We make radio-controlled 1/14 construction machines and sell them to hobby builders through a catalogue and dealers. Owners of our hydraulic excavator want a working orange-peel grapple for loading real metal scrap.

1. It hangs from the excavator's stick pin and bucket-link pin: both 5.5 mm, parallel, 57.5 mm apart, with 31.5 mm clear between the mounting faces.
2. The carrier gives one pair of oil lines (3 x 2 mm nylon hose) from one directional valve: 20 bar working, 30 bar relief, 0.1 L/min. There is no electric supply.
3. It lifts 1 kg and weighs no more than 850 g, or the excavator tips.
4. It opens to at least 110 mm across the tips, and stays within a 180 mm circle when fully open.
5. Shut, it leaves no hole over 8 mm at the bottom.
6. At 20 bar each tip presses with at least 7 N anywhere in its travel. On an uneven lump, every tine must still bear.
7. It goes from open to shut within 1.5 s.
8. It hangs plumb with the stick up to 70 degrees off either way, fore and aft or sideways. It turns without end, and the supply hoses must not wind up.
9. It reaches no more than 270 mm below the stick pin.
10. It works outdoors in wet grit and is dragged about: allow 10 N sideways at the tips.
11. An owner can change a hose or take off one tine with hand tools.
12. We expect 200 a year. The catalogue price is about 500 euros, so it must leave our door for 250 or less, with little money for tooling.

We have CNC lathes and mills, welding, printers and an assembly bench. Outside suppliers do castings, mouldings, sheet metal, springs, gears, plating and heat treatment.

---

**What the oil can do**

The hard limits are 20 bar, 0.1 L/min and one pair of hoses. The load itself is small: 1 kg is 10 N. If the tips hold a lump only by friction, at a coefficient of 0.3, five tips at 7 N give 10.5 N, so the 7 N matters.

First, one cylinder or several? A single central cylinder with links is cheaper, but it stops every tine when the first one touches. With one cylinder per tine, all fed in parallel, the free tines keep moving until each bears. That is what an uneven lump needs, so I pay for the extra cylinders.

The number of tines follows. The shells are rolled in one direction only, so each must span its whole sector. Where the closed bowl has a radius of 38 mm, four shells would each be 2 x 38 x tan 45 = 76 mm wide, and five about 55 mm. Six would be narrower still, but each tine adds a cylinder, two hoses and four hose ends. The price stops me at five.

**Tine, lever and bore**

The tines pivot at 24 mm radius and reach 65.6 mm to the nose. The rod pin sits outboard of the pivot on a 12.8 mm lever, so an extending cylinder shuts the tine and the larger piston area does the gripping. A 12.7 mm stroke turns the tine 60 degrees. Fully open, the noses stand on a 124 mm circle and the tine backs on about 162 mm.

The cylinder's effective arm is 9.9 mm open, 12.8 mm at best and 11.8 mm at full extension. The open end decides the bore:

- 5 mm gives 39 N, and 39 x 9.9 / 65.6 = 5.9 N at the tip: too little.
- 6 mm gives 56.5 N and 8.5 N at the tip.
- 7 mm needs 2.4 mL for five strokes, which takes nearly all of the 1.5 s.

I take 6 mm. Five full strokes use 1.8 mL, or 1.1 s at the pump's flow. The 3.5 mm rod leaves 37 N for opening.

Shut and empty, the five 4.2 mm noses meet in a ring 1.3 mm before the end of the stroke. The hole inside is a pentagon, 6.8 mm at its widest.

**Plate that locates itself**

At 1,000 tines a year an investment casting is possible, but it needs a tool, and a cast shell would be thicker and heavier than sheet. Milling from solid wastes most of the bar. With little tooling money I choose laser-cut 304 stainless with tabs and slots, laser welded and bead blasted. Painted mild steel would be cheaper, but scrap would soon scrape it bare in the wet.

Each tine has two 1.21 mm side plates with a 7.4 mm gap, a 0.91 mm rolled shell and back strip, a bulkhead, two folded gussets and a blunt tip from 7.94 mm plate. At 30 bar a tip can push 16.6 N, square to the line from its pivot. The two plates are weakest across the bulkhead's slot, 56 mm from that push: 16.6 x 56 = 930 N mm on 31 mm3, about 30 MPa.

The tower is a 19.05 mm tube with three plates. Five keys on each end of the tube clock the top and bottom plates, so the cylinder forks line up with the tine forks. Slots place the ears. Each pair of pin holes is reamed in line after welding, because welding moves them. Five guards of 0.76 mm sheet fill the gaps between the cylinders, each screwed to an arm that is pegged and welded to the tube.

The tine pivots take the worst load. The cylinder's 85 N at relief and the tip's reaction come to about 100 N, or 50 N per bush. A sideways 10 N on one tip adds 10 x 65.6 / 8.6 = 76 N to one bush. That makes about 126 N on a 3.5 mm bore with 1.36 mm of contact, or 26 MPa. Phosphor bronze suits such slow rocking; a steel pin straight in stainless plate would gall.

**Cylinders that come apart**

The barrel is 304, 9 mm outside, turned and reamed. Its cap is welded on and its head screws on, so the seals can be changed. The thinnest wall that holds pressure, under the head's O-ring, is 0.57 mm: 3 MPa x 3 / 0.57 = 16 MPa.

A screwed head stops at any angle, yet its port must line up with the cap's. A brass washer at the barrel's end solves this. It is picked from 0.35 to 0.85 mm, which covers one turn of the M8 x 0.5 thread. The piston also stops on this washer, so the stroke stays the same. The piston is brass. The head is black anodised 6061, because it carries a port, a thread and a seal groove and is quick to machine.

**Two oil lines through an endless joint**

A driven rotator would need a second pair of lines, so the grab turns freely. A steel eye and spindle carries the two inlets. Slanting drillings lead to two heights on the spindle, where ring grooves in an aluminium sleeve each feed five ports. Three O-rings of one size seal above, between and below, so pressure gives no end thrust.

The 10 N at the tips acts about 130 mm below the swivel's bearings, which are 14 mm apart. It puts about 91 N on the upper land (8 x 3.5 mm, about 3 MPa) and 101 N on the bronze bush below (6 x 8.5 mm, 2 MPa). The grab hangs on the bush's flange by a washer and an M3 screw.

Above the eye, two pins at right angles let the grab hang plumb. The bracket has 3.04 mm cheeks with reamed bushes for the carrier's pins.

**Hoses**

Ten 2.5 x 1.5 mm hoses run from the sleeve to the cylinders, short ones to the caps and longer ones to the heads. With the two supply hoses that makes 22 hose ends on M3 hollow bolts. Each hose goes over a barb and a nut's cone wedges it there. At 30 bar the oil pushes a branch hose off with 3 x 3.8 mm2 = 11 N, and a supply hose with 16 N. I estimate that the grip is about 50 N, still to be pull-tested.

**Assembly and service**

The tower, tines, link and bracket are welded and reamed first. The swivel is built on the bench and goes on with five screws. Then come the tines, the cylinders, the fittings and hoses, the guards, and last the link and bracket. Taking off a tine means removing its pivot pin and rod pin, each held by one M1.6 screw. A branch hose needs its two nuts undone, and the new one is warmed to go over the barbs.

**Check**

- Carrier pins: the sizes agree, with 5.5 mm bores 57.5 mm apart and 31.5 mm between the cheeks. As drawn the bores give the pins no play, so the fit still needs its tolerances.
- Oil supply: met, with one pair of hoses and no electrics.
- 1 kg payload: met in the shut grab, where even the whole 10 N on one tine, 21 mm inside its pivot, asks 0.21 N m of its 0.69 N m at 20 bar. Holding a lump by friction alone is to be tested.
- Mass: estimated at 700 g; to be weighed.
- Opening and circle: met, 124 mm (at least 110) and 162 mm (at most 180).
- Hole when shut: 6.8 mm at its widest, under the 8 mm, if the tines arrive together. Nothing times them, and an early one runs on about 6 mm past the ring. Its stroke must end at the ring, or that hole be worked out.
- Tip force: 8.5 N at the worst end before seal friction; to be tested. Parallel feed makes every tine bear.
- Closing time: 1.1 s at full flow; to be tested with cold oil in the small hoses.
- Plumb: met on range, 95 degrees each way fore and aft and 79 sideways, for the 70 asked; the pull of the supply hoses is to be tested. With the link fully folded, the bracket can touch the upper fittings beyond about 75 degrees, and nothing stops it; the link needs a stop there.
- Endless turning: met, and the supply hoses don't wind up, because the two pins keep the eye from turning; the swivel's drag is to be tested.
- Reach: met, about 236 mm below the stick pin with the bracket level, and 246 mm with it tilted to the worst angle, within 270.
- Sideways 10 N: 26 MPa at most on the bronze. The side plates' sideways bending and twist above the bulkhead have yet to be worked out; wear in grit is to be tested.
- Wet: the plate work is stainless, but the five flange screws and the four balls that plug the eye's drillings are blackened steel and must become stainless too.
- Service: met, with two screws and two pins for a tine and two nuts for a hose.
- Cost: not costed, so the 250 euros isn't shown. Sixty small welded pieces in the tines and 22 hose ends are where it could fail, and need prices before release.

Two weak spots stay open. The rods have no wipers, so grit will shorten the seals' life, and the hoses run outside the guards, where scrap can catch them. The heads must get wipers, and the hoses a cover or a route behind the guards.

design.py (build123d, millimetres) builds the pieces and their assembly, and ends with product, the parts list, where each made piece names the folder of its shop programs. Its other words: bodies: what moves as one, the first standing still; joins: how the copies of a body hold; joints: a tree, each at 0 in the pose drawn; after: joints that move first; holds_by: the pair that keeps a setting, or hand, or load; stops: copies that meet at the end of a range; loops: pins that close a linkage; cables: drawn only; order: each copy with the way it comes from, and how far; show: about six seconds of the product at work; stands: false if it is held, hung or bolted down; mounted: what a wall, door or bench holds; part_of: the larger machine; carries: the load of its use; yearly: how many are made in a year; spec: the ratings, loads, sizes and flows of such a product; drives: what moves each axis; tools: tool points with their payload. Part 1 of 2:

FILE: design.py
"""Five-tine hydraulic scrap grapple for a 1/14 excavator.

Chain: boom bracket, cross link, eye with swivel spindle, distributor, tower, five tines with a cylinder each.
The plate work is stainless, tabbed and laser welded; the hydraulic parts are turned.
"""
from math import acos, asin, atan2, cos, degrees, hypot, pi, radians, sin, sqrt, tan

from build123d import *


# Sheet gauges and fits
THIN, SKIN, PLATE, RIB, BASE, THICK = 0.76, 0.91, 1.21, 1.52, 1.9, 3.04  # the nearest stock gauges
TAB_PLAY = 0.25  # a slot is so much larger than its tab
SIDE_PLAY = 0.5  # of an eye in a welded fork
END_FLOAT = 0.3  # a pin is so much longer than its fork, so that its screw clamps the pin and not the ears
PIN_PLAY = 0.04  # comes off the pin
PRESS = 0.03  # goes on a bronze bush, whose bore is reamed so much over and closes to size when pressed in
LEAD = 0.3  # lead-in chamfer
EDGE = 0.15  # broken edge of small turned pieces
PITCH = {1.6: 0.35, 2.5: 0.45, 3: 0.5, 3.5: 0.35, 4: 0.5, 8: 0.5}  # M3.5, M4 and M8 are fine threads
SCREW, SCREW_AF, SCREW_HEAD = 1.6, 2.5, 1.3  # M1.6 hexagon model screws, set with thread lock
SCREW_L, KEEPER_SCREW_L = 4, 3
SCREW_CLEAR = SCREW + 0.2

# Tine, in its own plane: x outward and y up from the pivot
TINES = 5
STEP = 360 / TINES
PIVOT_R, PIVOT_Z = 24, 67.5
TINE_PIN = 3.5
ROD_PIN_AT, KEEPER_SCREW_AT = (11.7, 5.2), (17.6, 1.9)
SPINE_GAP = 7.4
SPINE = SPINE_GAP + 2 * PLATE
SHELL_AT, SHELL_R, SHELL_SWEEP, SHELL_TAIL = (5.8, -32.5), 27, 144, 18
SHELL_EDGE = [(0, 10.2), (24, 14), (46.5, 27.3), (68, 13.8)]  # along the unrolled sheet, half width; the shells stay 0.5 apart when the tips meet
SHELL_POINT, WING_R, HORN_R = 2, 9, 1.5
SHELL_WINDOW = 17.5  # open between the side plates as far as the bulkhead
SHELL_TAB, SHELL_TAB_RAMP = (0.5, 7.5), 3.5  # along the tail
BACK_AT, BACK_R, BACK_KINK, BACK_END = (7.5, -28), 36.5, 28.5, -56
PEAK, PEAK_R, HEEL, HEEL_R = (13.2, 11.1), 5, (-2.8, 8.5), 3
STRIP_FROM, STRIP_HEAD, STRIP_SUNK = 21, 5, 1.1
STRIP_BEND_R, STRIP_FLAT = 14, 1.5
BULKHEAD_H, BULKHEAD_TAB, BULKHEAD_TAB_AT = 10.4, 3.5, 3.7
GUSSET_AT, GUSSET_SPAN, GUSSET_APEX, GUSSET_REACH, GUSSET_BLUNT = -8, 32, 36.4, 19, 1.5
TIP_FROM, TIP_L, TIP_W, TIP_POINT, TIP_EDGE = 9.3, 9.2, 13, 4.2, 1.2
TIP_H = 7.94  # 5/16 inch plate
BOSS_D, BOSS_SEAT = 9, 6.5
SCREW_BOSS_D, SCREW_BOSS_H, SCREW_BOSS_SEAT = 4, 1, 3  # inside each side plate, for the keeper's screw
BUSH_D, BUSH_FLANGE_D, BUSH_FLANGE = 5, 7, 0.3
KEEPER_R, KEEPER_END_R, KEEPER_HOLE = 3.2, 2.2, 2.5

# Tower, at radius and height
BOTTOM_Z, LOWER_Z, TOP_Z = 59.5, 74.3, 130.1  # undersides of its three plates
TOP_T = BASE
FLANGE_Z = TOP_Z + TOP_T
CORE_D, CORE_WALL = 19.05, 1.2
CORE_RINGS, RING_W, RING_DEEP = (95, 101.5, 108), 0.7, 0.25
KEY_W, KEY_H, KEY_PLAY = 4, 1.4, 0.15  # five keys at each end of the core centre its end plates and clock them within half a degree
PEG_W, PEG_HOLE = 2.5, 4.1  # two pegs of each guard arm stand in holes between the core's rings
TOP_D, LOWER_D, NOTCH_R = 35.5, 46, 16.5
STAR_R, STAR_WAIST, STAR_W = 21.5, 17, 16
VENT_D = 8  # drains the core
FORK = SPINE + 2 * BUSH_FLANGE + SIDE_PLAY  # between the pivot ears
EAR_ROOT, EAR_TOP, EAR_R, EAR_BLEND = 10, 21.8, 5.6, 2.5
EAR_TAB_AT, EAR_TAB = 13.3, 3.4
UPPER_R, UPPER_Z, UPPER_PIN, CAP_W = 19.7, 125, 3.5, 5
UPPER_FORK = CAP_W + SIDE_PLAY
UPPER_EAR_R, UPPER_EAR_TOP, UPPER_EAR_FOOT = 4.5, 16.5, 113
GUARD_TOP, GUARD_LEAN, GUARD_FOLD, GUARD_BEND_R = (22, 126.7), 19, 39, 1.5
GUARD_UPPER, GUARD_LOWER = 30.8, 18  # straight lengths
GUARD_W = (14.4, 23.2, 9.2)  # top, fold, end
GUARD_SCREWS, GUARD_HOLE, GUARD_HOLE_AT = (17.5, 24.8), 1.5, (12, 3.3)
ARM_MARGIN, ARM_HOLE, ARM_HOLE_IN = 2.7, 2, 9
ARM_TAP, ARM_DRILL = 3.9, 5
RIB_FROM, RIB_TO, RIB_END, RIB_ROOT, RIB_GAP = 6.5, 15, 1.5, (4.5, 7.5), 0.1  # backs the guard against a knock

# Cylinder, along its axis from the upper pin
BORE, ROD_D, STROKE, EXTENDED = 6, 3.5, 12.7, 61.4
BARREL_D, BARREL_FROM = 9, 9.2
BARREL_THREAD = 8  # four turns of M8 x 0.5 on a 1 mm wall, tightened with 0.6 N m and set with thread lock
CAP_R, CAP_END_R, CAP_DISC, CAP_SPIGOT, CAP_PORT = 3.2, 3, 1.2, 2, 5
HEAD_D, HEAD_FROM, HEAD_L, HEAD_PORT, HEAD_GAP = 10.5, 26.8, 13.2, 8.2, 0.35
HEAD_FLAT = 5.1  # the port's seat stands out to a flat, for a full diameter of thread
HEAD_SEAT_D, HEAD_SEAT, PILOT_PLAY = 8.5, 2.6, 0.03  # takes the barrel's pilot and its O-ring
HEAD_GALLERY_D, HEAD_GALLERY, HEAD_GROOVE = 4.2, 9.6, 11.25
NOSE_PILOT, NOSE_GROOVE, NOSE_THREAD, NOSE_L, NOSE_D = 1.25, 2.35, 4.6, 5.5, 7.3  # where each ends, from the head's face
# The head tightens on a washer at the barrel's end. It comes in steps of 0.02 (14 degrees) from 0.35 to 0.85, and is picked on a dry run of the bare head,
# so that the port ends in line with the cap's. The piston stops on it, so the stroke is the same with each
TIMING_D, TIMING_BORE, TIMING_T = 7.4, 4.4, 0.6
HEAD_FLOOR = NOSE_L + TIMING_T
HEAD_RUN_OUT = 0.85  # the head's thread is single-point cut, and full to so far from the floor, so that it seats on the thinnest washer too
PISTON_L = HEAD_FROM + NOSE_L - STROKE - BARREL_FROM - CAP_SPIGOT
PISTON_THREAD, PISTON_STUD, PISTON_PILOT = 2.5, 3.2, 2  # the rod's ground body centres the piston; 0.1 N m and thread lock
PISTON_SLOT, PISTON_SLOT_DEEP = 0.8, 0.6  # for the driver, and lets the oil behind the piston at the end of its stroke
ROD_EYE_D, ROD_EYE_W, ROD_EYE_NECK, ROD_EYE_L, ROD_EYE_BLEND = 7.2, 3.6, 3.3, 5, 3
EYE_SPIGOT, EYE_SPIGOT_L = 2, 2  # centres the eye on the rod for its weld
EYE_BUSH_D = 4.5  # in both eyes
ROD_L = EXTENDED - HEAD_FROM - NOSE_L - ROD_EYE_L
CORD, SMALL_CORD, SQUEEZE, GROOVE = 1, 0.8, 0.15, 1.3  # O-rings and their grooves
GLAND = CORD * (1 - SQUEEZE)
SEAL_LEAD, SEAL_RAMP = 0.25, 0.5  # rise and length of the cone that leads an O-ring on or in
SWIVEL_SEAL, PISTON_SEAL, ROD_SEAL, HEAD_SEAL = (8, CORD), (4, CORD), (3.3, CORD), (7, SMALL_CORD)
DRILLING = 1.2  # oil ways

# Banjo fittings, M3, for 2.5 x 1.5 and 3 x 2 hose
PORT, PORT_GRIP, PORT_TAP, PORT_DRILL = 3, 3, 3.8, 4.55  # M3 ports with flat seats
BANJO, BANJO_BORE, BANJO_BACK_R = 4.5, 3.1, 1.5
SEAL_T = 0.4
BOLT_AF, BOLT_HEAD, BOLT_SLOT, BOLT_SLOT_DEEP = 4.5, 1.5, 0.8, 0.7
BOLT_WAIST, BOLT_WAIST_L, BOLT_CROSS, BOLT_WAY = 2.3, 2.5, 0.9, 6.2
BOLT_L = BANJO + 2 * SEAL_T + PORT_GRIP  # hollow: 0.1 N m tightens it
RELIEF = 0.9  # where a small thread runs out
# The hose goes over a barb, and the nut's cone wedges it on the barb's cone, to two thirds of its wall. That holds about 50 N; 30 bar pushes with 11 N, on a supply hose 16
BRANCH = dict(hose=2.5, way=1, neck=1.7, barb=2.2, crest=6.4, tip=7.5, thread=3.5, thread_end=4.7, nut=4.8, nut_l=4.4, tap=2.7, drill=3.25, mouth=2.55)
SUPPLY = dict(hose=3, way=1.4, neck=2.1, barb=2.6, crest=7.2, tip=8.2, thread=4, thread_end=5.2, nut=5.2, nut_l=5.1, tap=3.4, drill=4.15, mouth=3.1)
WEDGE, BARB_LAND = 20, 0.15  # half angle of both cones
TAKE_UP = 0.3  # a nut tightens on its hose, so far short of its banjo
KNURL_TEETH, KNURL_DEEP, DIAMOND_TEETH, DIAMOND_ANGLE = 26, 0.12, 18, 30

# Distributor sleeve, above its flange's underside
FLANGE_D, FLANGE_T, FLANGE_SCREW_R = 34.5, 1.7, 14.8
SLEEVE_D, BAND_D, SLEEVE_H, PORT_R, PORT_FLAT = 20.8, 22, 17.7, 10, 6.35
OPEN_TIER, SHUT_TIER = 7.8, 15.3
OIL_WAY, WAY_DROP = 1, 0.7  # from each port into the bore, under the port's middle
WAY_GROOVE, WAY_GROOVE_D = 1.1, 9  # the five oil ways of a tier end in a ring groove, clear of the spindle
PILOT_D, PILOT_L = 16, 6  # reaches down into the core
SWIVEL_D, SLEEVE_SEALS, MOUTH_D = 8, (16.2, 9.1, 4.5), 8.1
JOURNAL_D, SWIVEL_BUSH_D, SWIVEL_BUSH_L, SWIVEL_SEAT = 6, 9, 7.5, 8.4
THRUST_D, THRUST_FLANGE, THRUST_T = 12, 1, 1.5  # the grab hangs on the bush's flange, and is pushed down by its other end
SWIVEL_FLOAT = 0.15  # the journal is so much longer than the bush
THRUST_SCREW, THRUST_SCREW_L = 3, 6  # ISO 4762 M3, set with thread lock

# Eye, above its collar's underside
COLLAR_Z = SLEEVE_H + 2 * SWIVEL_FLOAT
COLLAR_T = 5.1
COLLAR_EDGE = 0.9
INLET_R, EYE_Z, EYE_R, EYE_PIN = 7.8, 18.9, 6, 4
NUT_ROOM_W, NUT_ROOM_DEEP, NUT_ROOM_FROM = 4.76, 0.3, 2.3  # a recess under each inlet nut, from the rim of the port's seat, lets its knurl turn clear of the collar
FOOT_D, FOOT_Z, NECK_W, NECK_Z = 14.4, 8.7, 8.8, 13.9
SPINDLE_L = COLLAR_Z + PILOT_L + THRUST_FLANGE
JOURNAL_L = SWIVEL_BUSH_L + THRUST_FLANGE + SWIVEL_FLOAT
SPINDLE_TAP, SPINDLE_DRILL = 5.5, 6.8
WAIST_D, WAIST_L, WAIST_DROP = 7.4, 1, 0.3  # a ramped waist at each tier keeps the spindle's cross hole off the O-rings as it goes in
GALLERY_D, GALLERY_R, GALLERY_Z, GALLERY_LEAN = 1.5, 2.45, 1.45, 12  # drilled aslant from the collar's top, so that all four plugs sit in the collar
PLUG_D = 1.6

# Cross link: x along the short pin, y toward the long pin, z along the long pin
LINK_GAP, LINK_HALF, LINK_FRONT, LINK_BACK, LINK_REACH = 7.4, 20, 7.6, 17.3, 26
SPACER_D, SPACER_T = 9, 0.8  # nylon washers beside the eye
EYE_T = LINK_GAP - 2 * SPACER_T - SIDE_PLAY
LINK_W = LINK_GAP + 2 * PLATE
LINK_LOBE_R, LINK_BLEND, LINK_SUNK = 5.2, 7, 0.5
LINK_END = LINK_HALF - LINK_SUNK - PLATE  # inner face of an end plate
WEB_TAB, WEB_END_TAB = 6.6, 3.6
LONG_PIN = 4.5

# Boom bracket: x along its base, y from the long pin to the base, z along the pin
BASE_Y, BASE_X, BASE_WIDE, BASE_NARROW, BASE_STEP = 10, (-28, 23.3), 21.4, 18.8, 5.4
BASE_NOTCH, BASE_NOTCH_DEEP = 12, 2
BASE_HOLE, BASE_SMALL_HOLE, BASE_SMALL_AT = 14.4, 3.3, (14.5, 9.2)
LUG_W, LUG_R, LUG_SHOULDER, LUG_TAB = 17, 4.3, 4, 6  # the lugs' flanks stop the link
LUG_Z = LINK_END - SIDE_PLAY / 2 - THICK
BOOM_PINS, BOOM_PIN, BOOM_LOBES = ((-31.2, 39), (26, 33.2)), 5.5, (9.3, 8.7)  # the excavator's stick and bucket-link pins, 57.5 apart
BOOM_KEEPERS, BOOM_KEEPER_D, BOOM_KEEPER_BORE = ((-21, 34.3), (17.5, 31.3)), 2, 4.3
CHEEK_FROM, CHEEK_SADDLE_R, CHEEK_TAB_AT, CHEEK_TAB = -26.5, 75, -18.5, 5.5
BOOM_BUSH_D, BOOM_RING_D, BOOM_RING = 8.5, 11.5, 0.4
POCKET_DEEP, POCKET_R = 1, 1.3
POCKETS = [
    [(-18.5, 40), (0.5, 36), (-6.5, 24.5), (-23.5, 17.5), (-15.5, 30)],
    [(-2, 24.5), (5, 36.2), (14, 37), (11, 26.5)],
    [(-8, 21.7), (1.5, 21.7), (5, 14.5), (-12, 14.5)],
    [(15.5, 26.5), (24.5, 24.5), (20, 15.5), (12, 15.5)],
]

# Headed pins (diameter, grip, head diameter, across its flats, its height) and their cupped washers
PIVOT_PIN_SIZE = (TINE_PIN, FORK + 2 * RIB + END_FLOAT, 5.4, 4.6, 1)
UPPER_PIN_SIZE = (UPPER_PIN, UPPER_FORK + 2 * RIB + END_FLOAT, 5.4, 4.6, 1)
SHORT_PIN_SIZE = (EYE_PIN, LINK_W + END_FLOAT, 6.2, 5.2, 1)
LONG_PIN_SIZE = (LONG_PIN, 2 * (LINK_END + PLATE) + END_FLOAT, 7.8, 6.4, 1.2)
PIN_TAP, PIN_DRILL = 3.8, 4.9
WASHER_D, LINK_WASHER_D, WASHER_T, WASHER_FLOOR, WASHER_CUP = 5.4, 6.2, 1.2, 0.8, 3.8

FIRST_TINE = 270
TINE_POSE = (-27.5, 0, 14, 16, 4)
SWIVEL_POSE, LINK_POSE, BRACKET_POSE = -54, 12, 5

UP = (Align.CENTER, Align.CENTER, Align.MIN)
DOWN = (Align.CENTER, Align.CENTER, Align.MAX)
FROM_LEFT = (Align.MIN, Align.CENTER)


def polar(centre, radius, angle):
    return (centre[0] + radius * cos(radians(angle)), centre[1] + radius * sin(radians(angle)))


def heading(a, b):
    return degrees(atan2(b[1] - a[1], b[0] - a[0]))


def frame(point, angle):
    return Pos(*point) * Rot(0, 0, angle)


def on(place, x, y):
    point = (place * Pos(x, y)).position
    return (point.X, point.Y)


def nearest(sketch, *points):
    return [sketch.vertices().sort_by_distance(Vector(*p))[0] for p in points]


def tangent_point(point, centre, radius, side):
    """Where a line from the point touches the circle."""
    far = hypot(point[0] - centre[0], point[1] - centre[1])
    return polar(centre, radius, heading(centre, point) + side * degrees(acos(radius / far)))


def core(thread):
    """The stock drill for a tap."""
    return round(thread - PITCH[thread] + 0.001, 2 if thread <= 3 else 1)


def point_of(d):
    """Length of a 118 degree drill's point."""
    return d / 2 / tan(radians(59))


def half_section(points):
    """The sketch to revolve about Z, from (radius, z) corners."""
    with BuildSketch(Plane.XZ) as section:
        Polygon(*points, align=None)
    return section.sketch


def drilled(d, depth, thread=None, tapped=0, pointed=True):
    """The room of a blind hole that goes down from the origin, with its thread."""
    mouth = [(thread / 2, 0), (thread / 2, -tapped), (d / 2, -tapped)] if thread else [(d / 2, 0)]
    with BuildPart(mode=Mode.PRIVATE) as hole:
        revolve(half_section([(0, 0), *mouth, (d / 2, -depth), (0, -depth - pointed * point_of(d))]), Axis.Z)
    return hole.part


def facing(origin, way):
    return Plane(origin=origin, z_dir=way).location


def cut(room, *places):
    with Locations(*places):
        add(room, mode=Mode.SUBTRACT)


# ---------------------------------------------------------------- tine

TAIL = frame(polar(SHELL_AT, SHELL_R, 90 - SHELL_SWEEP), -SHELL_SWEEP)  # x along the shell's straight end, y out of it
KINK = polar(BACK_AT, BACK_R, BACK_KINK)
BACK_SLOPE = heading(PEAK, KINK)
BACK = frame(polar(PEAK, STRIP_FROM, BACK_SLOPE), BACK_SLOPE)  # x along the back from the strip's start, y out of it
BACK_TAIL = frame(polar(BACK_AT, BACK_R, BACK_END), BACK_END - 90)
SHELL_MID_R = SHELL_R - SKIN / 2
SHELL_ARC = SHELL_MID_R * radians(SHELL_SWEEP)


def to_tip(place, y):
    """How far a line along the place's x axis, at y, runs to the tip's rear face."""
    a, b = (on(TAIL.inverse() * place, x, y)[0] for x in (0, 1))
    return (TIP_FROM - a) / (b - a)


def make_side_plate():
    shell_top, heel_r = polar(SHELL_AT, SHELL_R, 90), -SHELL_AT[1] - SHELL_R
    heel = tangent_point(HEEL, (0, 0), heel_r, 1)
    back_end, (tab_from, tab_to) = on(BACK_TAIL, 0, 0), SHELL_TAB
    with BuildPart() as plate:
        with BuildSketch() as outline:
            with BuildLine():
                Polyline(heel, HEEL, PEAK, KINK)
                RadiusArc(KINK, back_end, BACK_R)
                Polyline(back_end, on(BACK_TAIL, to_tip(BACK_TAIL, 0), 0), on(TAIL, TIP_FROM, 0), on(TAIL, tab_to, 0),
                         on(TAIL, tab_to, -SKIN), on(TAIL, tab_from + SHELL_TAB_RAMP, -SKIN), on(TAIL, tab_from, 0), on(TAIL, 0, 0))
                RadiusArc(on(TAIL, 0, 0), shell_top, -SHELL_R)
                Line(shell_top, (0, -heel_r))
                RadiusArc((0, -heel_r), heel, heel_r)
            make_face()
            fillet(nearest(outline, PEAK), PEAK_R)
            fillet(nearest(outline, HEEL), HEEL_R)
            with Locations(BACK * Pos(STRIP_HEAD / 2, 0)):  # notch for the back strip's head
                Rectangle(STRIP_HEAD + TAB_PLAY, 2 * SKIN, mode=Mode.SUBTRACT)
            with Locations(BACK * Pos(PLATE / 2, -SKIN - BULKHEAD_TAB_AT)):
                Rectangle(PLATE + TAB_PLAY, BULKHEAD_TAB + TAB_PLAY, mode=Mode.SUBTRACT)
            Circle(BUSH_D / 2, mode=Mode.SUBTRACT)
            with Locations(ROD_PIN_AT):
                Circle(BOSS_SEAT / 2, mode=Mode.SUBTRACT)
            with Locations(KEEPER_SCREW_AT):
                Circle((SCREW_BOSS_SEAT + KEY_PLAY) / 2, mode=Mode.SUBTRACT)
        extrude(amount=PLATE)
    return plate.part


def shell_blank():
    """The shell unrolled, x along it."""
    horn, waist, wing, flank = SHELL_EDGE
    end = SHELL_ARC + SHELL_TAIL
    with BuildSketch(mode=Mode.PRIVATE) as blank:
        with BuildLine():
            Line((0, 0), horn)
            ThreePointArc(horn, waist, wing)
            ThreePointArc(wing, flank, (end, SHELL_POINT))
            Line((end, SHELL_POINT), (end, 0))
            mirror(about=Plane.XZ)
        make_face()
        fillet(nearest(blank, wing, (wing[0], -wing[1])), WING_R)
    return blank.sketch


def shell_station(along):
    """The plane across the shell: its x is the shell's normal."""
    angle = 90 - degrees(min(along, SHELL_ARC) / SHELL_MID_R)
    x, y = polar(polar(SHELL_AT, SHELL_MID_R, angle), max(along - SHELL_ARC, 0), angle - 90)
    return Plane(origin=(x, y, 0), x_dir=polar((0, 0), 1, angle), z_dir=polar((0, 0), 1, angle - 90))


SHELL_SLOT_AT = (sum(SHELL_TAB) / 2, (SPINE_GAP + PLATE) / 2)
SHELL_SLOT = (SHELL_TAB[1] - SHELL_TAB[0] + TAB_PLAY, PLATE + TAB_PLAY)


def make_shell():
    blank, end, stations = shell_blank(), SHELL_ARC + SHELL_TAIL, 28
    with BuildPart(mode=Mode.PRIVATE) as edge:  # the blank's outline, carried round the roll
        for along in (end * k / stations for k in range(stations + 1)):
            x = min(max(along, 0.001), end - 0.001)
            width = (blank & Edge.make_line((x, -50), (x, 50))).edges()[0].length
            with BuildSketch(shell_station(along)):
                Rectangle(3 * SKIN, width)
        loft()
    top, inner_top = (polar(SHELL_AT, r, 90) for r in (SHELL_R, SHELL_R - SKIN))
    with BuildPart() as shell:
        with BuildSketch():
            with BuildLine():
                RadiusArc(top, on(TAIL, 0, 0), SHELL_R)
                Polyline(on(TAIL, 0, 0), on(TAIL, SHELL_TAIL, 0), on(TAIL, SHELL_TAIL, -SKIN), on(TAIL, 0, -SKIN))
                RadiusArc(on(TAIL, 0, -SKIN), inner_top, SKIN - SHELL_R)
                Line(inner_top, top)
            make_face()
        extrude(amount=SHELL_R + 1, both=True)
        add(edge.part, mode=Mode.INTERSECT)
        horns = [shell.edges().sort_by_distance((*polar(SHELL_AT, SHELL_MID_R, 90), side * SHELL_EDGE[0][1])) for side in (1, -1)]
        fillet([next(e for e in near if e.length < 2 * SKIN) for near in horns], HORN_R)
        with BuildSketch():
            Polygon(SHELL_AT, *(polar(SHELL_AT, 1.2 * SHELL_R, a) for a in (90 - degrees(SHELL_WINDOW / SHELL_MID_R), 95)), align=None)
        extrude(amount=SPINE_GAP / 2, both=True, mode=Mode.SUBTRACT)
        with Locations(*(TAIL * Pos(SHELL_SLOT_AT[0], 0, side * SHELL_SLOT_AT[1]) for side in (1, -1))):
            Box(SHELL_SLOT[0], 3 * SKIN, SHELL_SLOT[1], mode=Mode.SUBTRACT)
    return shell.part


def strip_runs():
    """The back strip's outer face from its head: (straight, radius, angle) twice, and the last straight."""
    radius, (x, y) = BACK_R - STRIP_SUNK, on(BACK.inverse(), *BACK_AT)
    apart = hypot(radius - STRIP_BEND_R, STRIP_FLAT)  # between the two bends' centres
    lean = acos((-y - STRIP_BEND_R) / apart)
    first = degrees(lean + atan2(STRIP_FLAT, radius - STRIP_BEND_R))
    runs = [(x + apart * sin(lean), STRIP_BEND_R, first), (STRIP_FLAT, radius, BACK_SLOPE + 90 - first - BACK_END)]
    return runs, min(to_tip(BACK_TAIL, -STRIP_SUNK - depth) for depth in (0, SKIN))


STRIP_W = SPINE_GAP


def make_back_strip():
    runs, tail = strip_runs()
    with BuildPart() as strip:
        with BuildSketch():
            with BuildLine():
                ends = []
                for depth in (0, SKIN):
                    edge = None
                    for straight, radius, angle in runs:
                        start, way = (edge @ 1, edge % 1) if edge else (Vector(0, -depth), Vector(1, 0))
                        Line(start, start + way * straight)
                        edge = JernArc(start + way * straight, way, radius - depth, -angle)
                    ends.append(Line(edge @ 1, edge @ 1 + (edge % 1) * tail) @ 1)
                Line(*ends)
                Line((0, 0), (0, -SKIN))
            make_face()
        extrude(amount=STRIP_W / 2, both=True)
        Box(STRIP_HEAD, SKIN, SPINE, align=(Align.MIN, Align.MAX, Align.CENTER))
    return strip.part


def make_bulkhead():
    with BuildPart() as bulkhead:
        with BuildSketch():
            Rectangle(BULKHEAD_H, SPINE_GAP, align=FROM_LEFT)
            with Locations((BULKHEAD_TAB_AT, 0)):
                Rectangle(BULKHEAD_TAB, SPINE)
        extrude(amount=PLATE)
    return bulkhead.part


def gusset_wing():
    """One wing of the folded gusset: its plane (x down the ridge), its outline in it, half the fold, and the fold's setback."""
    apex, point = Vector(GUSSET_APEX, 0, 0), Vector(SHELL_R, 0, GUSSET_REACH)
    foot = Vector(*polar((0, 0), SHELL_R, GUSSET_SPAN))
    plane = Plane(origin=apex, x_dir=point - apex, z_dir=(foot - apex).cross(point - apex))
    half = asin(plane.z_dir.Y)

    def on_shell(angle):
        x, y = polar((0, 0), SHELL_R, angle)
        local = plane.to_local_coords(Vector(x, y, (plane.z_dir.X * (GUSSET_APEX - x) - plane.z_dir.Y * y) / plane.z_dir.Z))
        return (local.X, local.Y)

    corner, middle, end = (on_shell(a) for a in (GUSSET_SPAN, GUSSET_SPAN / 2, GUSSET_BLUNT))
    setback = THIN * tan(half)
    start = corner[0] * setback / abs(corner[1])
    with BuildSketch(mode=Mode.PRIVATE) as wing:
        with BuildLine():
            Polyline(end, (end[0], -setback), (start, -setback), corner)
            ThreePointArc(corner, middle, end)
        make_face()
    return plane, wing.sketch, degrees(half), setback, (start, end[0])


def make_gusset():
    """Stands on a side plate at z = 0; the shell is a cylinder about z."""
    plane, wing, half, setback, (start, end) = gusset_wing()
    with BuildPart() as gusset:
        with BuildSketch(plane):
            add(wing)
        extrude(amount=THIN)
        with BuildSketch(Plane(origin=plane.from_local_coords((start, -setback, 0)), x_dir=plane.x_dir, z_dir=plane.y_dir)):
            Rectangle(end - start, THIN, align=(Align.MIN, Align.MAX))
        revolve(axis=Axis(plane.from_local_coords((0, -setback, -THIN)), -plane.x_dir), revolution_arc=half)
        mirror(about=Plane.XZ)
    return gusset.part


def make_tip():
    with BuildPart() as tip:
        with BuildSketch():
            Polygon((0, -TIP_W / 2), (TIP_L, -TIP_POINT / 2), (TIP_L, TIP_POINT / 2), (0, TIP_W / 2), align=None)
        extrude(amount=TIP_H)
        with BuildSketch(Plane.XZ):
            Polygon((TIP_EDGE / 2, TIP_H), (TIP_L, TIP_EDGE), (TIP_L, TIP_H), align=None)
        extrude(amount=TIP_W, both=True, mode=Mode.SUBTRACT)
    return tip.part


def bush_outline(seat, length, flange_d, flange):
    """A flanged bush from its seat's end down; the flange lies under z = 0."""
    r = seat / 2
    return [(r - EDGE, length), (r, length - EDGE), (r, 0), (flange_d / 2, 0), (flange_d / 2, -flange)]


def flanged_bush(bore, seat, length, flange_d, flange):
    inside = [(bore / 2, -flange), (bore / 2, length - EDGE), (bore / 2 + EDGE, length)]
    with BuildPart() as bush:
        revolve(half_section(bush_outline(seat, length, flange_d, flange) + inside), Axis.Z)
    return bush.part


def plain_bush(bore, seat, length):
    with BuildPart() as bush:
        Cylinder(seat / 2, length, align=UP)
        chamfer(bush.edges().filter_by(GeomType.CIRCLE), EDGE)
        Hole(bore / 2)
    return bush.part


BOSS_H = (SPINE_GAP - ROD_EYE_W - SIDE_PLAY) / 2
RING_BOSS = (TINE_PIN, BOSS_SEAT - PIN_PLAY, PLATE, BOSS_D, BOSS_H)
SCREW_BOSS = (SCREW_BOSS_SEAT, PLATE, SCREW_BOSS_D, SCREW_BOSS_H)
PIVOT_BUSH = (TINE_PIN, BUSH_D + PRESS, PLATE, BUSH_FLANGE_D, BUSH_FLANGE)
BOOM_BUSH = (BOOM_PIN, BOOM_BUSH_D - PIN_PLAY, THICK, BOOM_RING_D, BOOM_RING)
SWIVEL_BUSH = (JOURNAL_D, SWIVEL_BUSH_D + PRESS, SWIVEL_BUSH_L, THRUST_D, THRUST_FLANGE)
CAP_BUSH = (UPPER_PIN, EYE_BUSH_D + PRESS, CAP_W)
EYE_BUSH = (TINE_PIN, EYE_BUSH_D + PRESS, ROD_EYE_W)


def make_ring_boss():
    return flanged_bush(*RING_BOSS)


def make_screw_boss():
    with BuildPart() as boss:
        revolve(half_section([(0, PLATE), *bush_outline(*SCREW_BOSS), (0, -SCREW_BOSS_H)]), Axis.Z)
        Hole(SCREW / 2)
    return boss.part


def make_pivot_bush():
    return flanged_bush(*PIVOT_BUSH)


def make_boom_bush():
    return flanged_bush(*BOOM_BUSH)


def make_swivel_bush():
    return flanged_bush(*SWIVEL_BUSH)


def make_cap_bush():
    return plain_bush(*CAP_BUSH)


def make_eye_bush():
    return plain_bush(*EYE_BUSH)


KEEPER_L = hypot(KEEPER_SCREW_AT[0] - ROD_PIN_AT[0], KEEPER_SCREW_AT[1] - ROD_PIN_AT[1])


def make_keeper():
    flank = degrees(acos((KEEPER_R - KEEPER_END_R) / KEEPER_L))
    a, b = polar((0, 0), KEEPER_R, flank), polar((KEEPER_L, 0), KEEPER_END_R, flank)
    with BuildPart() as keeper:
        with BuildSketch():
            with BuildLine():
                Line(a, b)
                ThreePointArc(b, (KEEPER_L + KEEPER_END_R, 0), (b[0], -b[1]))
                Line((b[0], -b[1]), (a[0], -a[1]))
                ThreePointArc((a[0], -a[1]), (-KEEPER_R, 0), a)
            make_face()
            Circle(KEEPER_HOLE / 2, mode=Mode.SUBTRACT)
            with Locations((KEEPER_L, 0)):
                Circle(SCREW_CLEAR / 2, mode=Mode.SUBTRACT)
        extrude(amount=THIN)
    return keeper.part


def rod_pin_outline():
    r, stub = (TINE_PIN - PIN_PLAY) / 2, KEEPER_HOLE / 2 - 0.05
    return [(stub, THIN), (stub, 0), (r, 0), (r, LEAD - SPINE), (r - LEAD, -SPINE)]


def make_rod_pin():
    with BuildPart() as pin:
        revolve(half_section([(0, THIN), *rod_pin_outline(), (0, -SPINE)]), Axis.Z)
    return pin.part


# ---------------------------------------------------------------- pins

def pin_outline(d, grip, head_d, flats, head):
    """From the tapped end down; the head lies under z = 0."""
    r = (d - PIN_PLAY) / 2
    return [(r - LEAD, grip), (r, grip - LEAD), (r, 0), (head_d / 2, 0), (head_d / 2, EDGE - head), (head_d / 2 - EDGE, -head)]


def headed_pin(d, grip, head_d, flats, head):
    with BuildPart() as pin:
        revolve(half_section([(0, grip), *pin_outline(d, grip, head_d, flats, head), (0, -head)]), Axis.Z)
        with GridLocations(0, flats + head_d, 1, 2):
            Box(head_d, head_d, head, align=DOWN, mode=Mode.SUBTRACT)
        cut(drilled(core(SCREW), PIN_DRILL, SCREW, PIN_TAP), (0, 0, grip))
    return pin.part


def make_pivot_pin():
    return headed_pin(*PIVOT_PIN_SIZE)


def make_upper_pin():
    return headed_pin(*UPPER_PIN_SIZE)


def make_short_pin():
    return headed_pin(*SHORT_PIN_SIZE)


def make_long_pin():
    return headed_pin(*LONG_PIN_SIZE)


def cupped_washer(d):
    with BuildPart() as washer:
        Cylinder(d / 2, WASHER_T, align=UP)
        chamfer(washer.edges().sort_by(Axis.Z)[-1], EDGE)
        with Locations((0, 0, WASHER_T)):
            CounterBoreHole(SCREW_CLEAR / 2, WASHER_CUP / 2, WASHER_T - WASHER_FLOOR)
    return washer.part


def make_pin_washer():
    return cupped_washer(WASHER_D)


def make_link_washer():
    return cupped_washer(LINK_WASHER_D)


# ---------------------------------------------------------------- tower

def ear_slots(fork):
    """The slots for the tabs of five pairs of ears."""
    with BuildSketch(mode=Mode.PRIVATE) as slots:
        with PolarLocations(EAR_TAB_AT, TINES), GridLocations(0, fork + RIB, 1, 2):
            Rectangle(EAR_TAB + TAB_PLAY, RIB + TAB_PLAY)
    return slots.sketch


def key_slots(inner):
    """The slots for the core's five keys, from this radius outward."""
    with BuildSketch(mode=Mode.PRIVATE) as slots:
        with PolarLocations(inner, TINES):
            Rectangle((CORE_D + KEY_PLAY) / 2 - inner, KEY_W + KEY_PLAY, align=FROM_LEFT)
    return slots.sketch


def make_top_plate():
    slots = ear_slots(UPPER_FORK) + key_slots(PILOT_D / 2 - 1)
    with BuildPart() as plate:
        with BuildSketch():
            Circle(TOP_D / 2)
            Circle(PILOT_D / 2, mode=Mode.SUBTRACT)
            add(slots, mode=Mode.SUBTRACT)
            with PolarLocations(FLANGE_SCREW_R, TINES):
                Circle(SCREW / 2, mode=Mode.SUBTRACT)
        extrude(amount=TOP_T)
    return plate.part


def make_lower_plate():
    slots = ear_slots(FORK)
    with BuildPart() as plate:
        with BuildSketch():
            Circle(LOWER_D / 2)
            Circle((CORE_D + TAB_PLAY) / 2, mode=Mode.SUBTRACT)
            add(slots, mode=Mode.SUBTRACT)
            with PolarLocations(NOTCH_R, TINES):  # the tines' heels swing up into these
                Rectangle(LOWER_D / 2, FORK, align=FROM_LEFT, mode=Mode.SUBTRACT)
        extrude(amount=RIB)
    return plate.part


def make_bottom_plate():
    slots = ear_slots(FORK) + key_slots(CORE_D / 2 - CORE_WALL - 2 * TAB_PLAY)
    with BuildPart() as plate:
        with BuildSketch():
            with BuildLine():
                for k in range(TINES):
                    arm, following = Rot(0, 0, k * STEP), Rot(0, 0, (k + 1) * STEP)
                    Line(on(arm, STAR_R, -STAR_W / 2), on(arm, STAR_R, STAR_W / 2))
                    ThreePointArc(on(arm, STAR_R, STAR_W / 2), polar((0, 0), STAR_WAIST, (k + 0.5) * STEP), on(following, STAR_R, -STAR_W / 2))
            make_face()
            fillet(vertices(), 1)
            Circle(VENT_D / 2, mode=Mode.SUBTRACT)
            add(slots, mode=Mode.SUBTRACT)
        extrude(amount=RIB)
    return plate.part


CORE_Z = BOTTOM_Z + RIB
CORE_L = TOP_Z - CORE_Z  # between its shoulders
PEGS = [(a + b) / 2 for a, b in zip(CORE_RINGS, CORE_RINGS[1:])]
PEG_HOLES = [((*polar((0, 0), CORE_D / 2, a), z - CORE_Z), (*polar((0, 0), 1, a), 0)) for a in ((k + 0.5) * STEP for k in range(TINES)) for z in PEGS]


def make_core():
    with BuildPart() as tube:
        Cylinder(CORE_D / 2, CORE_L, align=UP)
        with BuildSketch(Plane.XY.offset(-KEY_H)):
            with PolarLocations(0, TINES):
                Rectangle(CORE_D, KEY_W, align=FROM_LEFT)
            Circle(CORE_D / 2, mode=Mode.INTERSECT)
        extrude(amount=CORE_L + 2 * KEY_H)
        Hole(CORE_D / 2 - CORE_WALL)
        with BuildSketch(Plane.XZ), Locations(*((CORE_D / 2 - RING_DEEP, z - CORE_Z) for z in CORE_RINGS)):
            Rectangle(CORE_WALL, RING_W, align=FROM_LEFT)
        revolve(axis=Axis.Z, mode=Mode.SUBTRACT)
        cut(drilled(PEG_HOLE, 2 * CORE_WALL), *(facing(*hole) for hole in PEG_HOLES))
    return tube.part


def make_pivot_ear():
    """About the tine's pivot."""
    root, top, foot = EAR_ROOT - PIVOT_R, LOWER_Z - PIVOT_Z, BOTTOM_Z + RIB - PIVOT_Z
    shoulder, waist, toe = (EAR_TOP - PIVOT_R, top), polar((0, 0), EAR_R, 92), (STAR_R - 1 - PIVOT_R, foot)
    under = tangent_point(toe, (0, 0), EAR_R, 1)
    with BuildPart() as ear:
        with BuildSketch() as outline:
            with BuildLine():
                Polyline(under, toe, (root, foot), (root, top), shoulder, waist)
                ThreePointArc(waist, (EAR_R, 0), under)
            make_face()
            fillet(nearest(outline, waist), EAR_BLEND)
            with Locations((EAR_TAB_AT - PIVOT_R, (top + foot) / 2)):
                Rectangle(EAR_TAB, top - foot + 2 * RIB)
            Circle(TINE_PIN / 2, mode=Mode.SUBTRACT)
        extrude(amount=RIB)
    return ear.part


def make_upper_ear():
    """About the cylinder's upper pin."""
    root, top = sqrt(CORE_D**2 - UPPER_FORK**2) / 2 - UPPER_R, TOP_Z - UPPER_Z
    shoulder, waist, foot = (UPPER_EAR_TOP - UPPER_R, top), polar((0, 0), UPPER_EAR_R, 105), (root + RIB, UPPER_EAR_FOOT - UPPER_Z)
    under = tangent_point(foot, (0, 0), UPPER_EAR_R, 1)
    with BuildPart() as ear:
        with BuildSketch() as outline:
            with BuildLine():
                Polyline(under, foot, (root, foot[1]), (root, top), shoulder, waist)
                ThreePointArc(waist, (UPPER_EAR_R, 0), under)
            make_face()
            fillet(nearest(outline, waist), EAR_BLEND)
            with Locations((EAR_TAB_AT - UPPER_R, top)):
                Rectangle(EAR_TAB, 2 * TOP_T)
            Circle(UPPER_PIN / 2, mode=Mode.SUBTRACT)
        extrude(amount=RIB)
    return ear.part


GUARD = frame(GUARD_TOP, GUARD_LEAN - 90)  # in a radial plane: x down the guard's outer face, y out of it


def make_guard_arm():
    """Carries a guard; drawn in the guard's frame."""
    ends = (GUARD_SCREWS[0] - ARM_MARGIN, GUARD_SCREWS[1] + ARM_MARGIN)
    deep = [(on(GUARD, x, 0)[0] - CORE_D / 2) / cos(radians(GUARD_LEAN)) for x in ends]
    fold = frame((GUARD_UPPER, -THIN - GUARD_BEND_R), -GUARD_FOLD) * Pos(0, GUARD_BEND_R - RIB_GAP)
    with BuildPart() as arm:
        with BuildSketch():
            Polygon((RIB_FROM, -THIN), (RIB_FROM, -THIN - RIB_END), (ends[0], -RIB_ROOT[0]), (ends[0], -deep[0]), (ends[1], -deep[1]), (ends[1], -RIB_ROOT[1]),
                    on(fold, RIB_TO, -RIB_END), on(fold, RIB_TO, 0), on(fold, 0, 0), (GUARD_UPPER, -THIN), align=None)
            with Locations(*(GUARD.inverse() * Pos(CORE_D / 2, z) for z in PEGS)):
                Rectangle(2 * CORE_WALL, PEG_W)
            with Locations(*((x, -ARM_HOLE_IN) for x in GUARD_SCREWS)):
                Circle(ARM_HOLE / 2, mode=Mode.SUBTRACT)
        extrude(amount=THICK)
        cut(drilled(core(SCREW), ARM_DRILL, SCREW, ARM_TAP), *(facing((x, -THIN, THICK / 2), (0, 1, 0)) for x in GUARD_SCREWS))
    return arm.part


def guard_legs():
    """The two flat legs, each from x = 0 downward."""
    top, wide, end = GUARD_W
    with BuildSketch(mode=Mode.PRIVATE) as upper:
        Polygon((0, -top / 2), (GUARD_UPPER, -wide / 2), (GUARD_UPPER, wide / 2), (0, top / 2), align=None)
        fillet(upper.vertices().group_by(Axis.X)[0], 1)
        with Locations(*((x, 0) for x in GUARD_SCREWS)):
            Circle(SCREW_CLEAR / 2, mode=Mode.SUBTRACT)
    with BuildSketch(mode=Mode.PRIVATE) as lower:
        Polygon((0, -wide / 2), (GUARD_LOWER, -end / 2), (GUARD_LOWER, end / 2), (0, wide / 2), align=None)
        fillet(lower.vertices().group_by(Axis.X)[-1], 1)
        with Locations(*((GUARD_HOLE_AT[0], side * GUARD_HOLE_AT[1]) for side in (1, -1))):
            Circle(GUARD_HOLE / 2, mode=Mode.SUBTRACT)
    return upper.sketch, lower.sketch


def make_guard():
    upper, lower = guard_legs()
    fold = Axis((GUARD_UPPER, 0, -GUARD_BEND_R), (0, 1, 0))
    with BuildPart() as guard:
        extrude(upper, THIN, dir=(0, 0, 1))
        revolve(guard.faces().sort_by(Axis.X)[-1], fold, GUARD_FOLD)
        with BuildSketch(Plane(Pos(fold.position) * Rot(0, GUARD_FOLD, 0) * Pos(0, 0, GUARD_BEND_R))):
            add(lower)
        extrude(amount=THIN)
    return guard.part


# ---------------------------------------------------------------- cylinder

def port_room(pointed=True):
    return drilled(core(PORT), PORT_DRILL, PORT, PORT_TAP, pointed)


CAP_BLOCK = BARREL_FROM - CAP_DISC
CAP_END = BARREL_FROM + CAP_SPIGOT
SPIGOT_R = (BORE - PIN_PLAY) / 2
CAP_OUTLINE = [(SPIGOT_R - LEAD, CAP_END), (SPIGOT_R, CAP_END - LEAD), (SPIGOT_R, BARREL_FROM), (BARREL_D / 2, BARREL_FROM), (BARREL_D / 2, CAP_BLOCK)]


def make_cap():
    with BuildPart() as cap:
        revolve(half_section([(0, CAP_END), *CAP_OUTLINE, (0, CAP_BLOCK)]), Axis.Z)
        with BuildSketch(Plane.XZ) as block:
            with Locations((0, -CAP_R)):
                Rectangle(2 * CAP_R, CAP_R + CAP_BLOCK, align=(Align.CENTER, Align.MIN))
            fillet(block.vertices().group_by(Axis.Y)[0], CAP_END_R)
            Circle(EYE_BUSH_D / 2, mode=Mode.SUBTRACT)
        extrude(amount=CAP_W / 2, both=True)
        cut(port_room(), facing((CAP_R, 0, CAP_PORT), (1, 0, 0)))
        cut(drilled(DRILLING, CAP_END - CAP_PORT), (0, 0, CAP_END))
    return cap.part


BARREL_L = HEAD_FROM - BARREL_FROM  # to the head's face
NOSE_R, NOSE_ROOT = (HEAD_SEAT_D - PILOT_PLAY) / 2, HEAD_SEAT_D / 2 - SMALL_CORD * (1 - SQUEEZE)
NOSE_OUTLINE = [(NOSE_D / 2, NOSE_L), (NOSE_D / 2, NOSE_THREAD + (BARREL_THREAD - NOSE_D) / 2), (BARREL_THREAD / 2, NOSE_THREAD),
                (BARREL_THREAD / 2, NOSE_GROOVE), (NOSE_ROOT, NOSE_GROOVE), (NOSE_ROOT, NOSE_PILOT), (NOSE_R, NOSE_PILOT),
                (NOSE_R, -HEAD_GAP), (BARREL_D / 2 - EDGE, -HEAD_GAP), (BARREL_D / 2, -HEAD_GAP - EDGE)]
BARREL_OUTLINE = [*((r, BARREL_L + z) for r, z in NOSE_OUTLINE), (BARREL_D / 2, LEAD), (BARREL_D / 2 - LEAD, 0)]
BARREL_INSIDE = [(BORE / 2 + SEAL_LEAD, BARREL_L + NOSE_L), (BORE / 2, BARREL_L + NOSE_L - SEAL_RAMP), (BORE / 2, 0)]


def make_barrel():
    with BuildPart() as barrel:
        revolve(half_section(BARREL_OUTLINE + BARREL_INSIDE[::-1]), Axis.Z)
    return barrel.part


HEAD_TAP = HEAD_FLOOR - HEAD_RUN_OUT
HEAD_CORNER = (HEAD_FLAT, BANJO / 2)
HEAD_FLANK = tangent_point(HEAD_CORNER, (0, 0), HEAD_D / 2, 1)
HEAD_MOUTH = [(HEAD_SEAT_D / 2 + SEAL_LEAD, 0), (HEAD_SEAT_D / 2, SEAL_RAMP), (HEAD_SEAT_D / 2, HEAD_SEAT)]


def make_head():
    inside = [*HEAD_MOUTH, (BARREL_THREAD / 2, HEAD_SEAT), (BARREL_THREAD / 2, HEAD_TAP),
              (core(BARREL_THREAD) / 2, HEAD_TAP), (core(BARREL_THREAD) / 2, HEAD_FLOOR), (HEAD_GALLERY_D / 2, HEAD_FLOOR),
              (HEAD_GALLERY_D / 2, HEAD_GALLERY), (ROD_D / 2, HEAD_GALLERY + point_of(HEAD_GALLERY_D - ROD_D)),
              (ROD_D / 2, HEAD_L - LEAD), (ROD_D / 2 + LEAD, HEAD_L)]
    with BuildPart() as head:
        with BuildSketch():
            with BuildLine():
                Polyline((HEAD_FLAT, 0), HEAD_CORNER, HEAD_FLANK)
                RadiusArc(HEAD_FLANK, (-HEAD_D / 2, 0), -HEAD_D / 2)
                mirror(about=Plane.XZ)
            make_face()
        extrude(amount=HEAD_L, dir=(0, 0, 1))
        revolve(half_section([(0, 0), *inside, (0, HEAD_L)]), Axis.Z, mode=Mode.SUBTRACT)
        with Locations((0, 0, HEAD_GROOVE)):
            Cylinder((ROD_D - PIN_PLAY) / 2 + GLAND, GROOVE, mode=Mode.SUBTRACT)
        with Locations(facing((HEAD_FLAT, 0, HEAD_PORT), (1, 0, 0))):
            Cylinder(PORT / 2, HEAD_FLAT - 1, align=DOWN, mode=Mode.SUBTRACT)
    return head.part


def make_timing_washer():
    return make_washer(TIMING_BORE, TIMING_D, TIMING_T)


PISTON_R = BORE / 2 - 0.03
PISTON_OUTLINE = [(PISTON_R - LEAD, PISTON_L), (PISTON_R, PISTON_L - LEAD), (PISTON_R, LEAD), (PISTON_R - LEAD, 0)]
STUD_END = PISTON_PILOT + PISTON_STUD
PISTON_TAP, PISTON_DRILL = STUD_END + 0.7, STUD_END + 1.4
PISTON_SEAT = [(ROD_D / 2 + EDGE, PISTON_L), (ROD_D / 2, PISTON_L - EDGE), (ROD_D / 2, PISTON_L - PISTON_PILOT)]


def make_piston():
    with BuildPart() as piston:
        revolve(half_section([(0, PISTON_L - PISTON_PILOT), *PISTON_SEAT[::-1], *PISTON_OUTLINE, (0, 0)]), Axis.Z)
        with BuildSketch(Plane.XZ), Locations((BORE / 2 - GLAND, PISTON_L / 2)):
            Rectangle(CORD, GROOVE, align=FROM_LEFT)
        revolve(axis=Axis.Z, mode=Mode.SUBTRACT)
        cut(drilled(core(PISTON_THREAD), PISTON_DRILL, PISTON_THREAD, PISTON_TAP), (0, 0, PISTON_L))
        Box(BORE, PISTON_SLOT, PISTON_SLOT_DEEP, align=UP, mode=Mode.SUBTRACT)
    return piston.part


ROD_R = (ROD_D - PIN_PLAY) / 2
STUD_ROOT = round(PISTON_THREAD / 2 - 0.65 * PITCH[PISTON_THREAD], 2)
ROD_SHOULDER_R = 1.55  # starts inside the fitted rod seal

ROD_OUTLINE = [(STUD_ROOT, -STUD_END), (PISTON_THREAD / 2, PISTON_THREAD / 2 - STUD_ROOT - STUD_END), (PISTON_THREAD / 2, -PISTON_PILOT - RELIEF),
               (STUD_ROOT, -PISTON_PILOT - RELIEF), (STUD_ROOT, -PISTON_PILOT), (ROD_SHOULDER_R, -PISTON_PILOT), (ROD_R, SEAL_RAMP - PISTON_PILOT), (ROD_R, ROD_L)]
ROD_DRILL = EYE_SPIGOT_L + 0.3


def make_rod():
    with BuildPart() as rod:
        revolve(half_section([(0, -STUD_END), *ROD_OUTLINE, (0, ROD_L)]), Axis.Z)
        cut(drilled(EYE_SPIGOT, ROD_DRILL), (0, 0, ROD_L))
    return rod.part


EYE_SPIGOT_R, EYE_SPIGOT_END = (EYE_SPIGOT - PIN_PLAY) / 2, -ROD_EYE_L - EYE_SPIGOT_L
BLEND_X = ROD_EYE_NECK / 2 + ROD_EYE_BLEND
BLEND_AT = (BLEND_X, -sqrt((ROD_EYE_D / 2 + ROD_EYE_BLEND) ** 2 - BLEND_X**2))
BLEND_END = polar((0, 0), ROD_EYE_D / 2, heading((0, 0), BLEND_AT))
ROD_EYE_SHANK = [(EYE_SPIGOT_R - LEAD, EYE_SPIGOT_END), (EYE_SPIGOT_R, EYE_SPIGOT_END + LEAD), (EYE_SPIGOT_R, -ROD_EYE_L), (ROD_EYE_NECK / 2, -ROD_EYE_L),
                 (ROD_EYE_NECK / 2, BLEND_AT[1])]


def make_rod_eye():
    with BuildPart() as eye:
        with BuildSketch(Plane.XZ):
            with BuildLine():
                Polyline((0, ROD_EYE_D / 2), (0, EYE_SPIGOT_END), *ROD_EYE_SHANK)
                RadiusArc(ROD_EYE_SHANK[-1], BLEND_END, ROD_EYE_BLEND)
                RadiusArc(BLEND_END, (0, ROD_EYE_D / 2), -ROD_EYE_D / 2)
            make_face()
        revolve(axis=Axis.Z)
        Box(ROD_EYE_D + 1, ROD_EYE_W, -3 * EYE_SPIGOT_END, mode=Mode.INTERSECT)
        with Locations(Plane.XZ):
            Hole(EYE_BUSH_D / 2)
    return eye.part


# ---------------------------------------------------------------- fittings


def nipple_outline(size):
    """From the barb's tip to the banjo's face."""
    r, barb, neck = size["thread"] / 2, size["barb"] / 2, size["neck"] / 2
    root, face = round(r - 0.65 * PITCH[size["thread"]], 2), BANJO / 2
    tip, crest, end = size["tip"], size["crest"], size["thread_end"]
    return [(barb - (tip - crest) * tan(radians(WEDGE)), tip), (barb, crest), (barb, crest - BARB_LAND), (neck, crest - BARB_LAND), (neck, end),
            (root, end), (r, end - r + root), (r, face + RELIEF), (root, face + RELIEF), (root, face)]


def banjo(size):
    """The nipple points along z, the bolt along x."""
    with BuildPart() as body:
        Box(BANJO, BANJO, BANJO)
        fillet(body.edges().filter_by(Axis.X).group_by(Axis.Z)[0], BANJO_BACK_R)
        revolve(half_section([(0, size["tip"]), *nipple_outline(size), (0, BANJO / 2)]), Axis.Z)
        with Locations(Plane.YZ):
            Hole(BANJO_BORE / 2)
        Cylinder(size["way"] / 2, size["tip"], align=UP, mode=Mode.SUBTRACT)
    return body.part


def make_banjo():
    return banjo(BRANCH)


def make_inlet_banjo():
    return banjo(SUPPLY)


def nut_outline(size):
    r = size["nut"] / 2
    return [(r - EDGE, 0), (r, EDGE), (r, size["nut_l"] - EDGE), (r - EDGE, size["nut_l"])]


def nut_cone(size):
    r, mouth = core(size["thread"]) / 2, size["mouth"] / 2
    return [(r, size["drill"]), (mouth, size["drill"] + (r - mouth) / tan(radians(WEDGE)))]


def knurl(size, teeth, lean=0, deep=KNURL_DEEP):
    """The vee grooves round a nut, leaning by this angle."""
    r, length = size["nut"] / 2, size["nut_l"]
    with BuildSketch(mode=Mode.PRIVATE) as vees:
        with PolarLocations(r, teeth):
            Polygon((-deep, 0), (deep / 2, -1.5 * deep), (deep / 2, 1.5 * deep), align=None)
    twist = degrees(length * tan(radians(lean)) / r)
    return [Solid.extrude_linear_with_rotation(vee, (0, 0, 0), (0, 0, length), twist) if lean else Solid.extrude(vee, (0, 0, length)) for vee in vees.faces()]


def hose_nut(size, *knurls):
    r, (cone_from, cone_to) = size["thread"] / 2, nut_cone(size)
    inside = [(r, 0), (r, size["tap"]), (cone_from[0], size["tap"]), cone_from, cone_to, (cone_to[0], size["nut_l"])]
    with BuildPart() as nut:
        revolve(half_section(nut_outline(size) + inside[::-1]), Axis.Z)
        for grooves in knurls:
            add(grooves, mode=Mode.SUBTRACT)
    return nut.part


def make_hose_nut():
    return hose_nut(BRANCH, knurl(BRANCH, KNURL_TEETH))


def make_inlet_nut():
    return hose_nut(SUPPLY, knurl(SUPPLY, DIAMOND_TEETH, DIAMOND_ANGLE), knurl(SUPPLY, DIAMOND_TEETH, -DIAMOND_ANGLE, 0.9 * KNURL_DEEP))


BOLT_CORNER = BOLT_AF / sqrt(3)
BOLT_MID = -SEAL_T - BANJO / 2
BOLT_OUTLINE = [(PORT / 2 - LEAD, -BOLT_L), (PORT / 2, LEAD - BOLT_L), (PORT / 2, BOLT_MID - BOLT_WAIST_L / 2), (BOLT_WAIST / 2, BOLT_MID - BOLT_WAIST_L / 2),
                (BOLT_WAIST / 2, BOLT_MID + BOLT_WAIST_L / 2), (PORT / 2, BOLT_MID + BOLT_WAIST_L / 2), (PORT / 2, 0),
                (BOLT_CORNER, 0), (BOLT_CORNER, BOLT_HEAD - LEAD), (BOLT_AF / 2, BOLT_HEAD)]


def make_banjo_bolt():
    with BuildPart() as bolt:
        revolve(half_section([(0, -BOLT_L), *BOLT_OUTLINE, (0, BOLT_HEAD)]), Axis.Z)
        with PolarLocations(BOLT_AF / 2, 6):
            Box(1, BOLT_AF, BOLT_HEAD, align=(Align.MIN, Align.CENTER, Align.MIN), mode=Mode.SUBTRACT)
        with Locations((0, 0, BOLT_HEAD)):
            Box(2 * BOLT_AF, BOLT_SLOT, BOLT_SLOT_DEEP, align=DOWN, mode=Mode.SUBTRACT)
        cut(drilled(DRILLING, BOLT_WAY), facing((0, 0, -BOLT_L), (0, 0, -1)))
        with Locations(facing((0, 0, BOLT_MID), (1, 0, 0))):
            Hole(BOLT_CROSS / 2)
    return bolt.part


# ---------------------------------------------------------------- swivel

BAND_Z = SHUT_TIER - PORT_FLAT / 2
SLEEVE_PORTS = [(k * STEP, SHUT_TIER) for k in range(TINES)] + [((k - 0.5) * STEP, OPEN_TIER) for k in range(TINES)]
SLEEVE_TOP = [(BAND_D / 2 - LEAD, SLEEVE_H), (BAND_D / 2, SLEEVE_H - LEAD), (BAND_D / 2, BAND_Z), (SLEEVE_D / 2, BAND_Z - 1),
              (SLEEVE_D / 2, FLANGE_T), (FLANGE_D / 2 - EDGE, FLANGE_T), (FLANGE_D / 2, FLANGE_T - EDGE)]
SLEEVE_FOOT = [(PILOT_D / 2 - 0.1 - LEAD, -PILOT_L), (PILOT_D / 2 - 0.1, LEAD - PILOT_L), (PILOT_D / 2 - 0.1, 0), (FLANGE_D / 2, 0)]
SEAT_END = SWIVEL_SEAT - PILOT_L
SLEEVE_INSIDE = [(MOUTH_D / 2 + LEAD, SLEEVE_H), (MOUTH_D / 2, SLEEVE_H - LEAD), (MOUTH_D / 2, SLEEVE_SEALS[0]), (SWIVEL_D / 2, SLEEVE_SEALS[0]),
                 (SWIVEL_D / 2, SEAT_END), (SWIVEL_BUSH_D / 2, SEAT_END), (SWIVEL_BUSH_D / 2, LEAD - PILOT_L), (SWIVEL_BUSH_D / 2 + LEAD, -PILOT_L)]
SPINDLE_R = (SWIVEL_D - PIN_PLAY) / 2
SLEEVE_GROOVES = [*((z, GROOVE, SPINDLE_R + GLAND) for z in SLEEVE_SEALS), *((z - WAY_DROP, WAY_GROOVE, WAY_GROOVE_D / 2) for z in (SHUT_TIER, OPEN_TIER))]


def make_sleeve():
    with BuildPart() as sleeve:
        revolve(half_section(SLEEVE_TOP + SLEEVE_FOOT[::-1] + SLEEVE_INSIDE[::-1]), Axis.Z)
        for z, width, radius in SLEEVE_GROOVES:
            with Locations((0, 0, z)):
                Cylinder(radius, width, mode=Mode.SUBTRACT)
        with PolarLocations(FLANGE_SCREW_R, TINES):
            Hole(SCREW_CLEAR / 2)
        seats = [Rot(0, 0, angle) * Pos(PORT_R, 0, z) * Rot(0, 90, 0) for angle, z in SLEEVE_PORTS]
        with Locations(*seats):
            Box(PORT_FLAT, BAND_D / 2, 2, align=UP, mode=Mode.SUBTRACT)
            with Locations((WAY_DROP, 0)):
                Cylinder(OIL_WAY / 2, PORT_R - 2, align=DOWN, mode=Mode.SUBTRACT)
        cut(port_room(pointed=False), *seats)
    return sleeve.part


JOURNAL_R, SHOULDER_Z = (JOURNAL_D - PIN_PLAY) / 2, JOURNAL_L - SPINDLE_L
WAISTS = {side: tier - WAY_DROP - WAIST_DROP - COLLAR_Z for side, tier in ((-1, OPEN_TIER), (1, SHUT_TIER))}  # by the side of the inlet that feeds it
SPINDLE_END = [(JOURNAL_R - LEAD, -SPINDLE_L), (JOURNAL_R, LEAD - SPINDLE_L), (JOURNAL_R, SHOULDER_Z), (SPINDLE_R - LEAD, SHOULDER_Z), (SPINDLE_R, SHOULDER_Z + 3 * LEAD)]
SPINDLE_ROOT = [(SPINDLE_R, 0), (BAND_D / 2 - EDGE, 0), (BAND_D / 2, EDGE)]
COLLAR_OUTLINE = [(FOOT_D / 2, EYE_Z + EYE_R), (FOOT_D / 2, COLLAR_T), (BAND_D / 2 - COLLAR_EDGE, COLLAR_T), (BAND_D / 2, COLLAR_T - COLLAR_EDGE)]
NUT_ROOM_Y = (-BAND_D / 2 - NUT_ROOM_W / 2, -NUT_ROOM_FROM - NUT_ROOM_W / 2)  # the centres of its ends, from outside the collar


def waist(z):
    low, high = z - WAIST_L / 2, z + WAIST_L / 2
    return [(SPINDLE_R, low - SEAL_RAMP), (WAIST_D / 2, low), (WAIST_D / 2, high), (SPINDLE_R, high + SEAL_RAMP)]
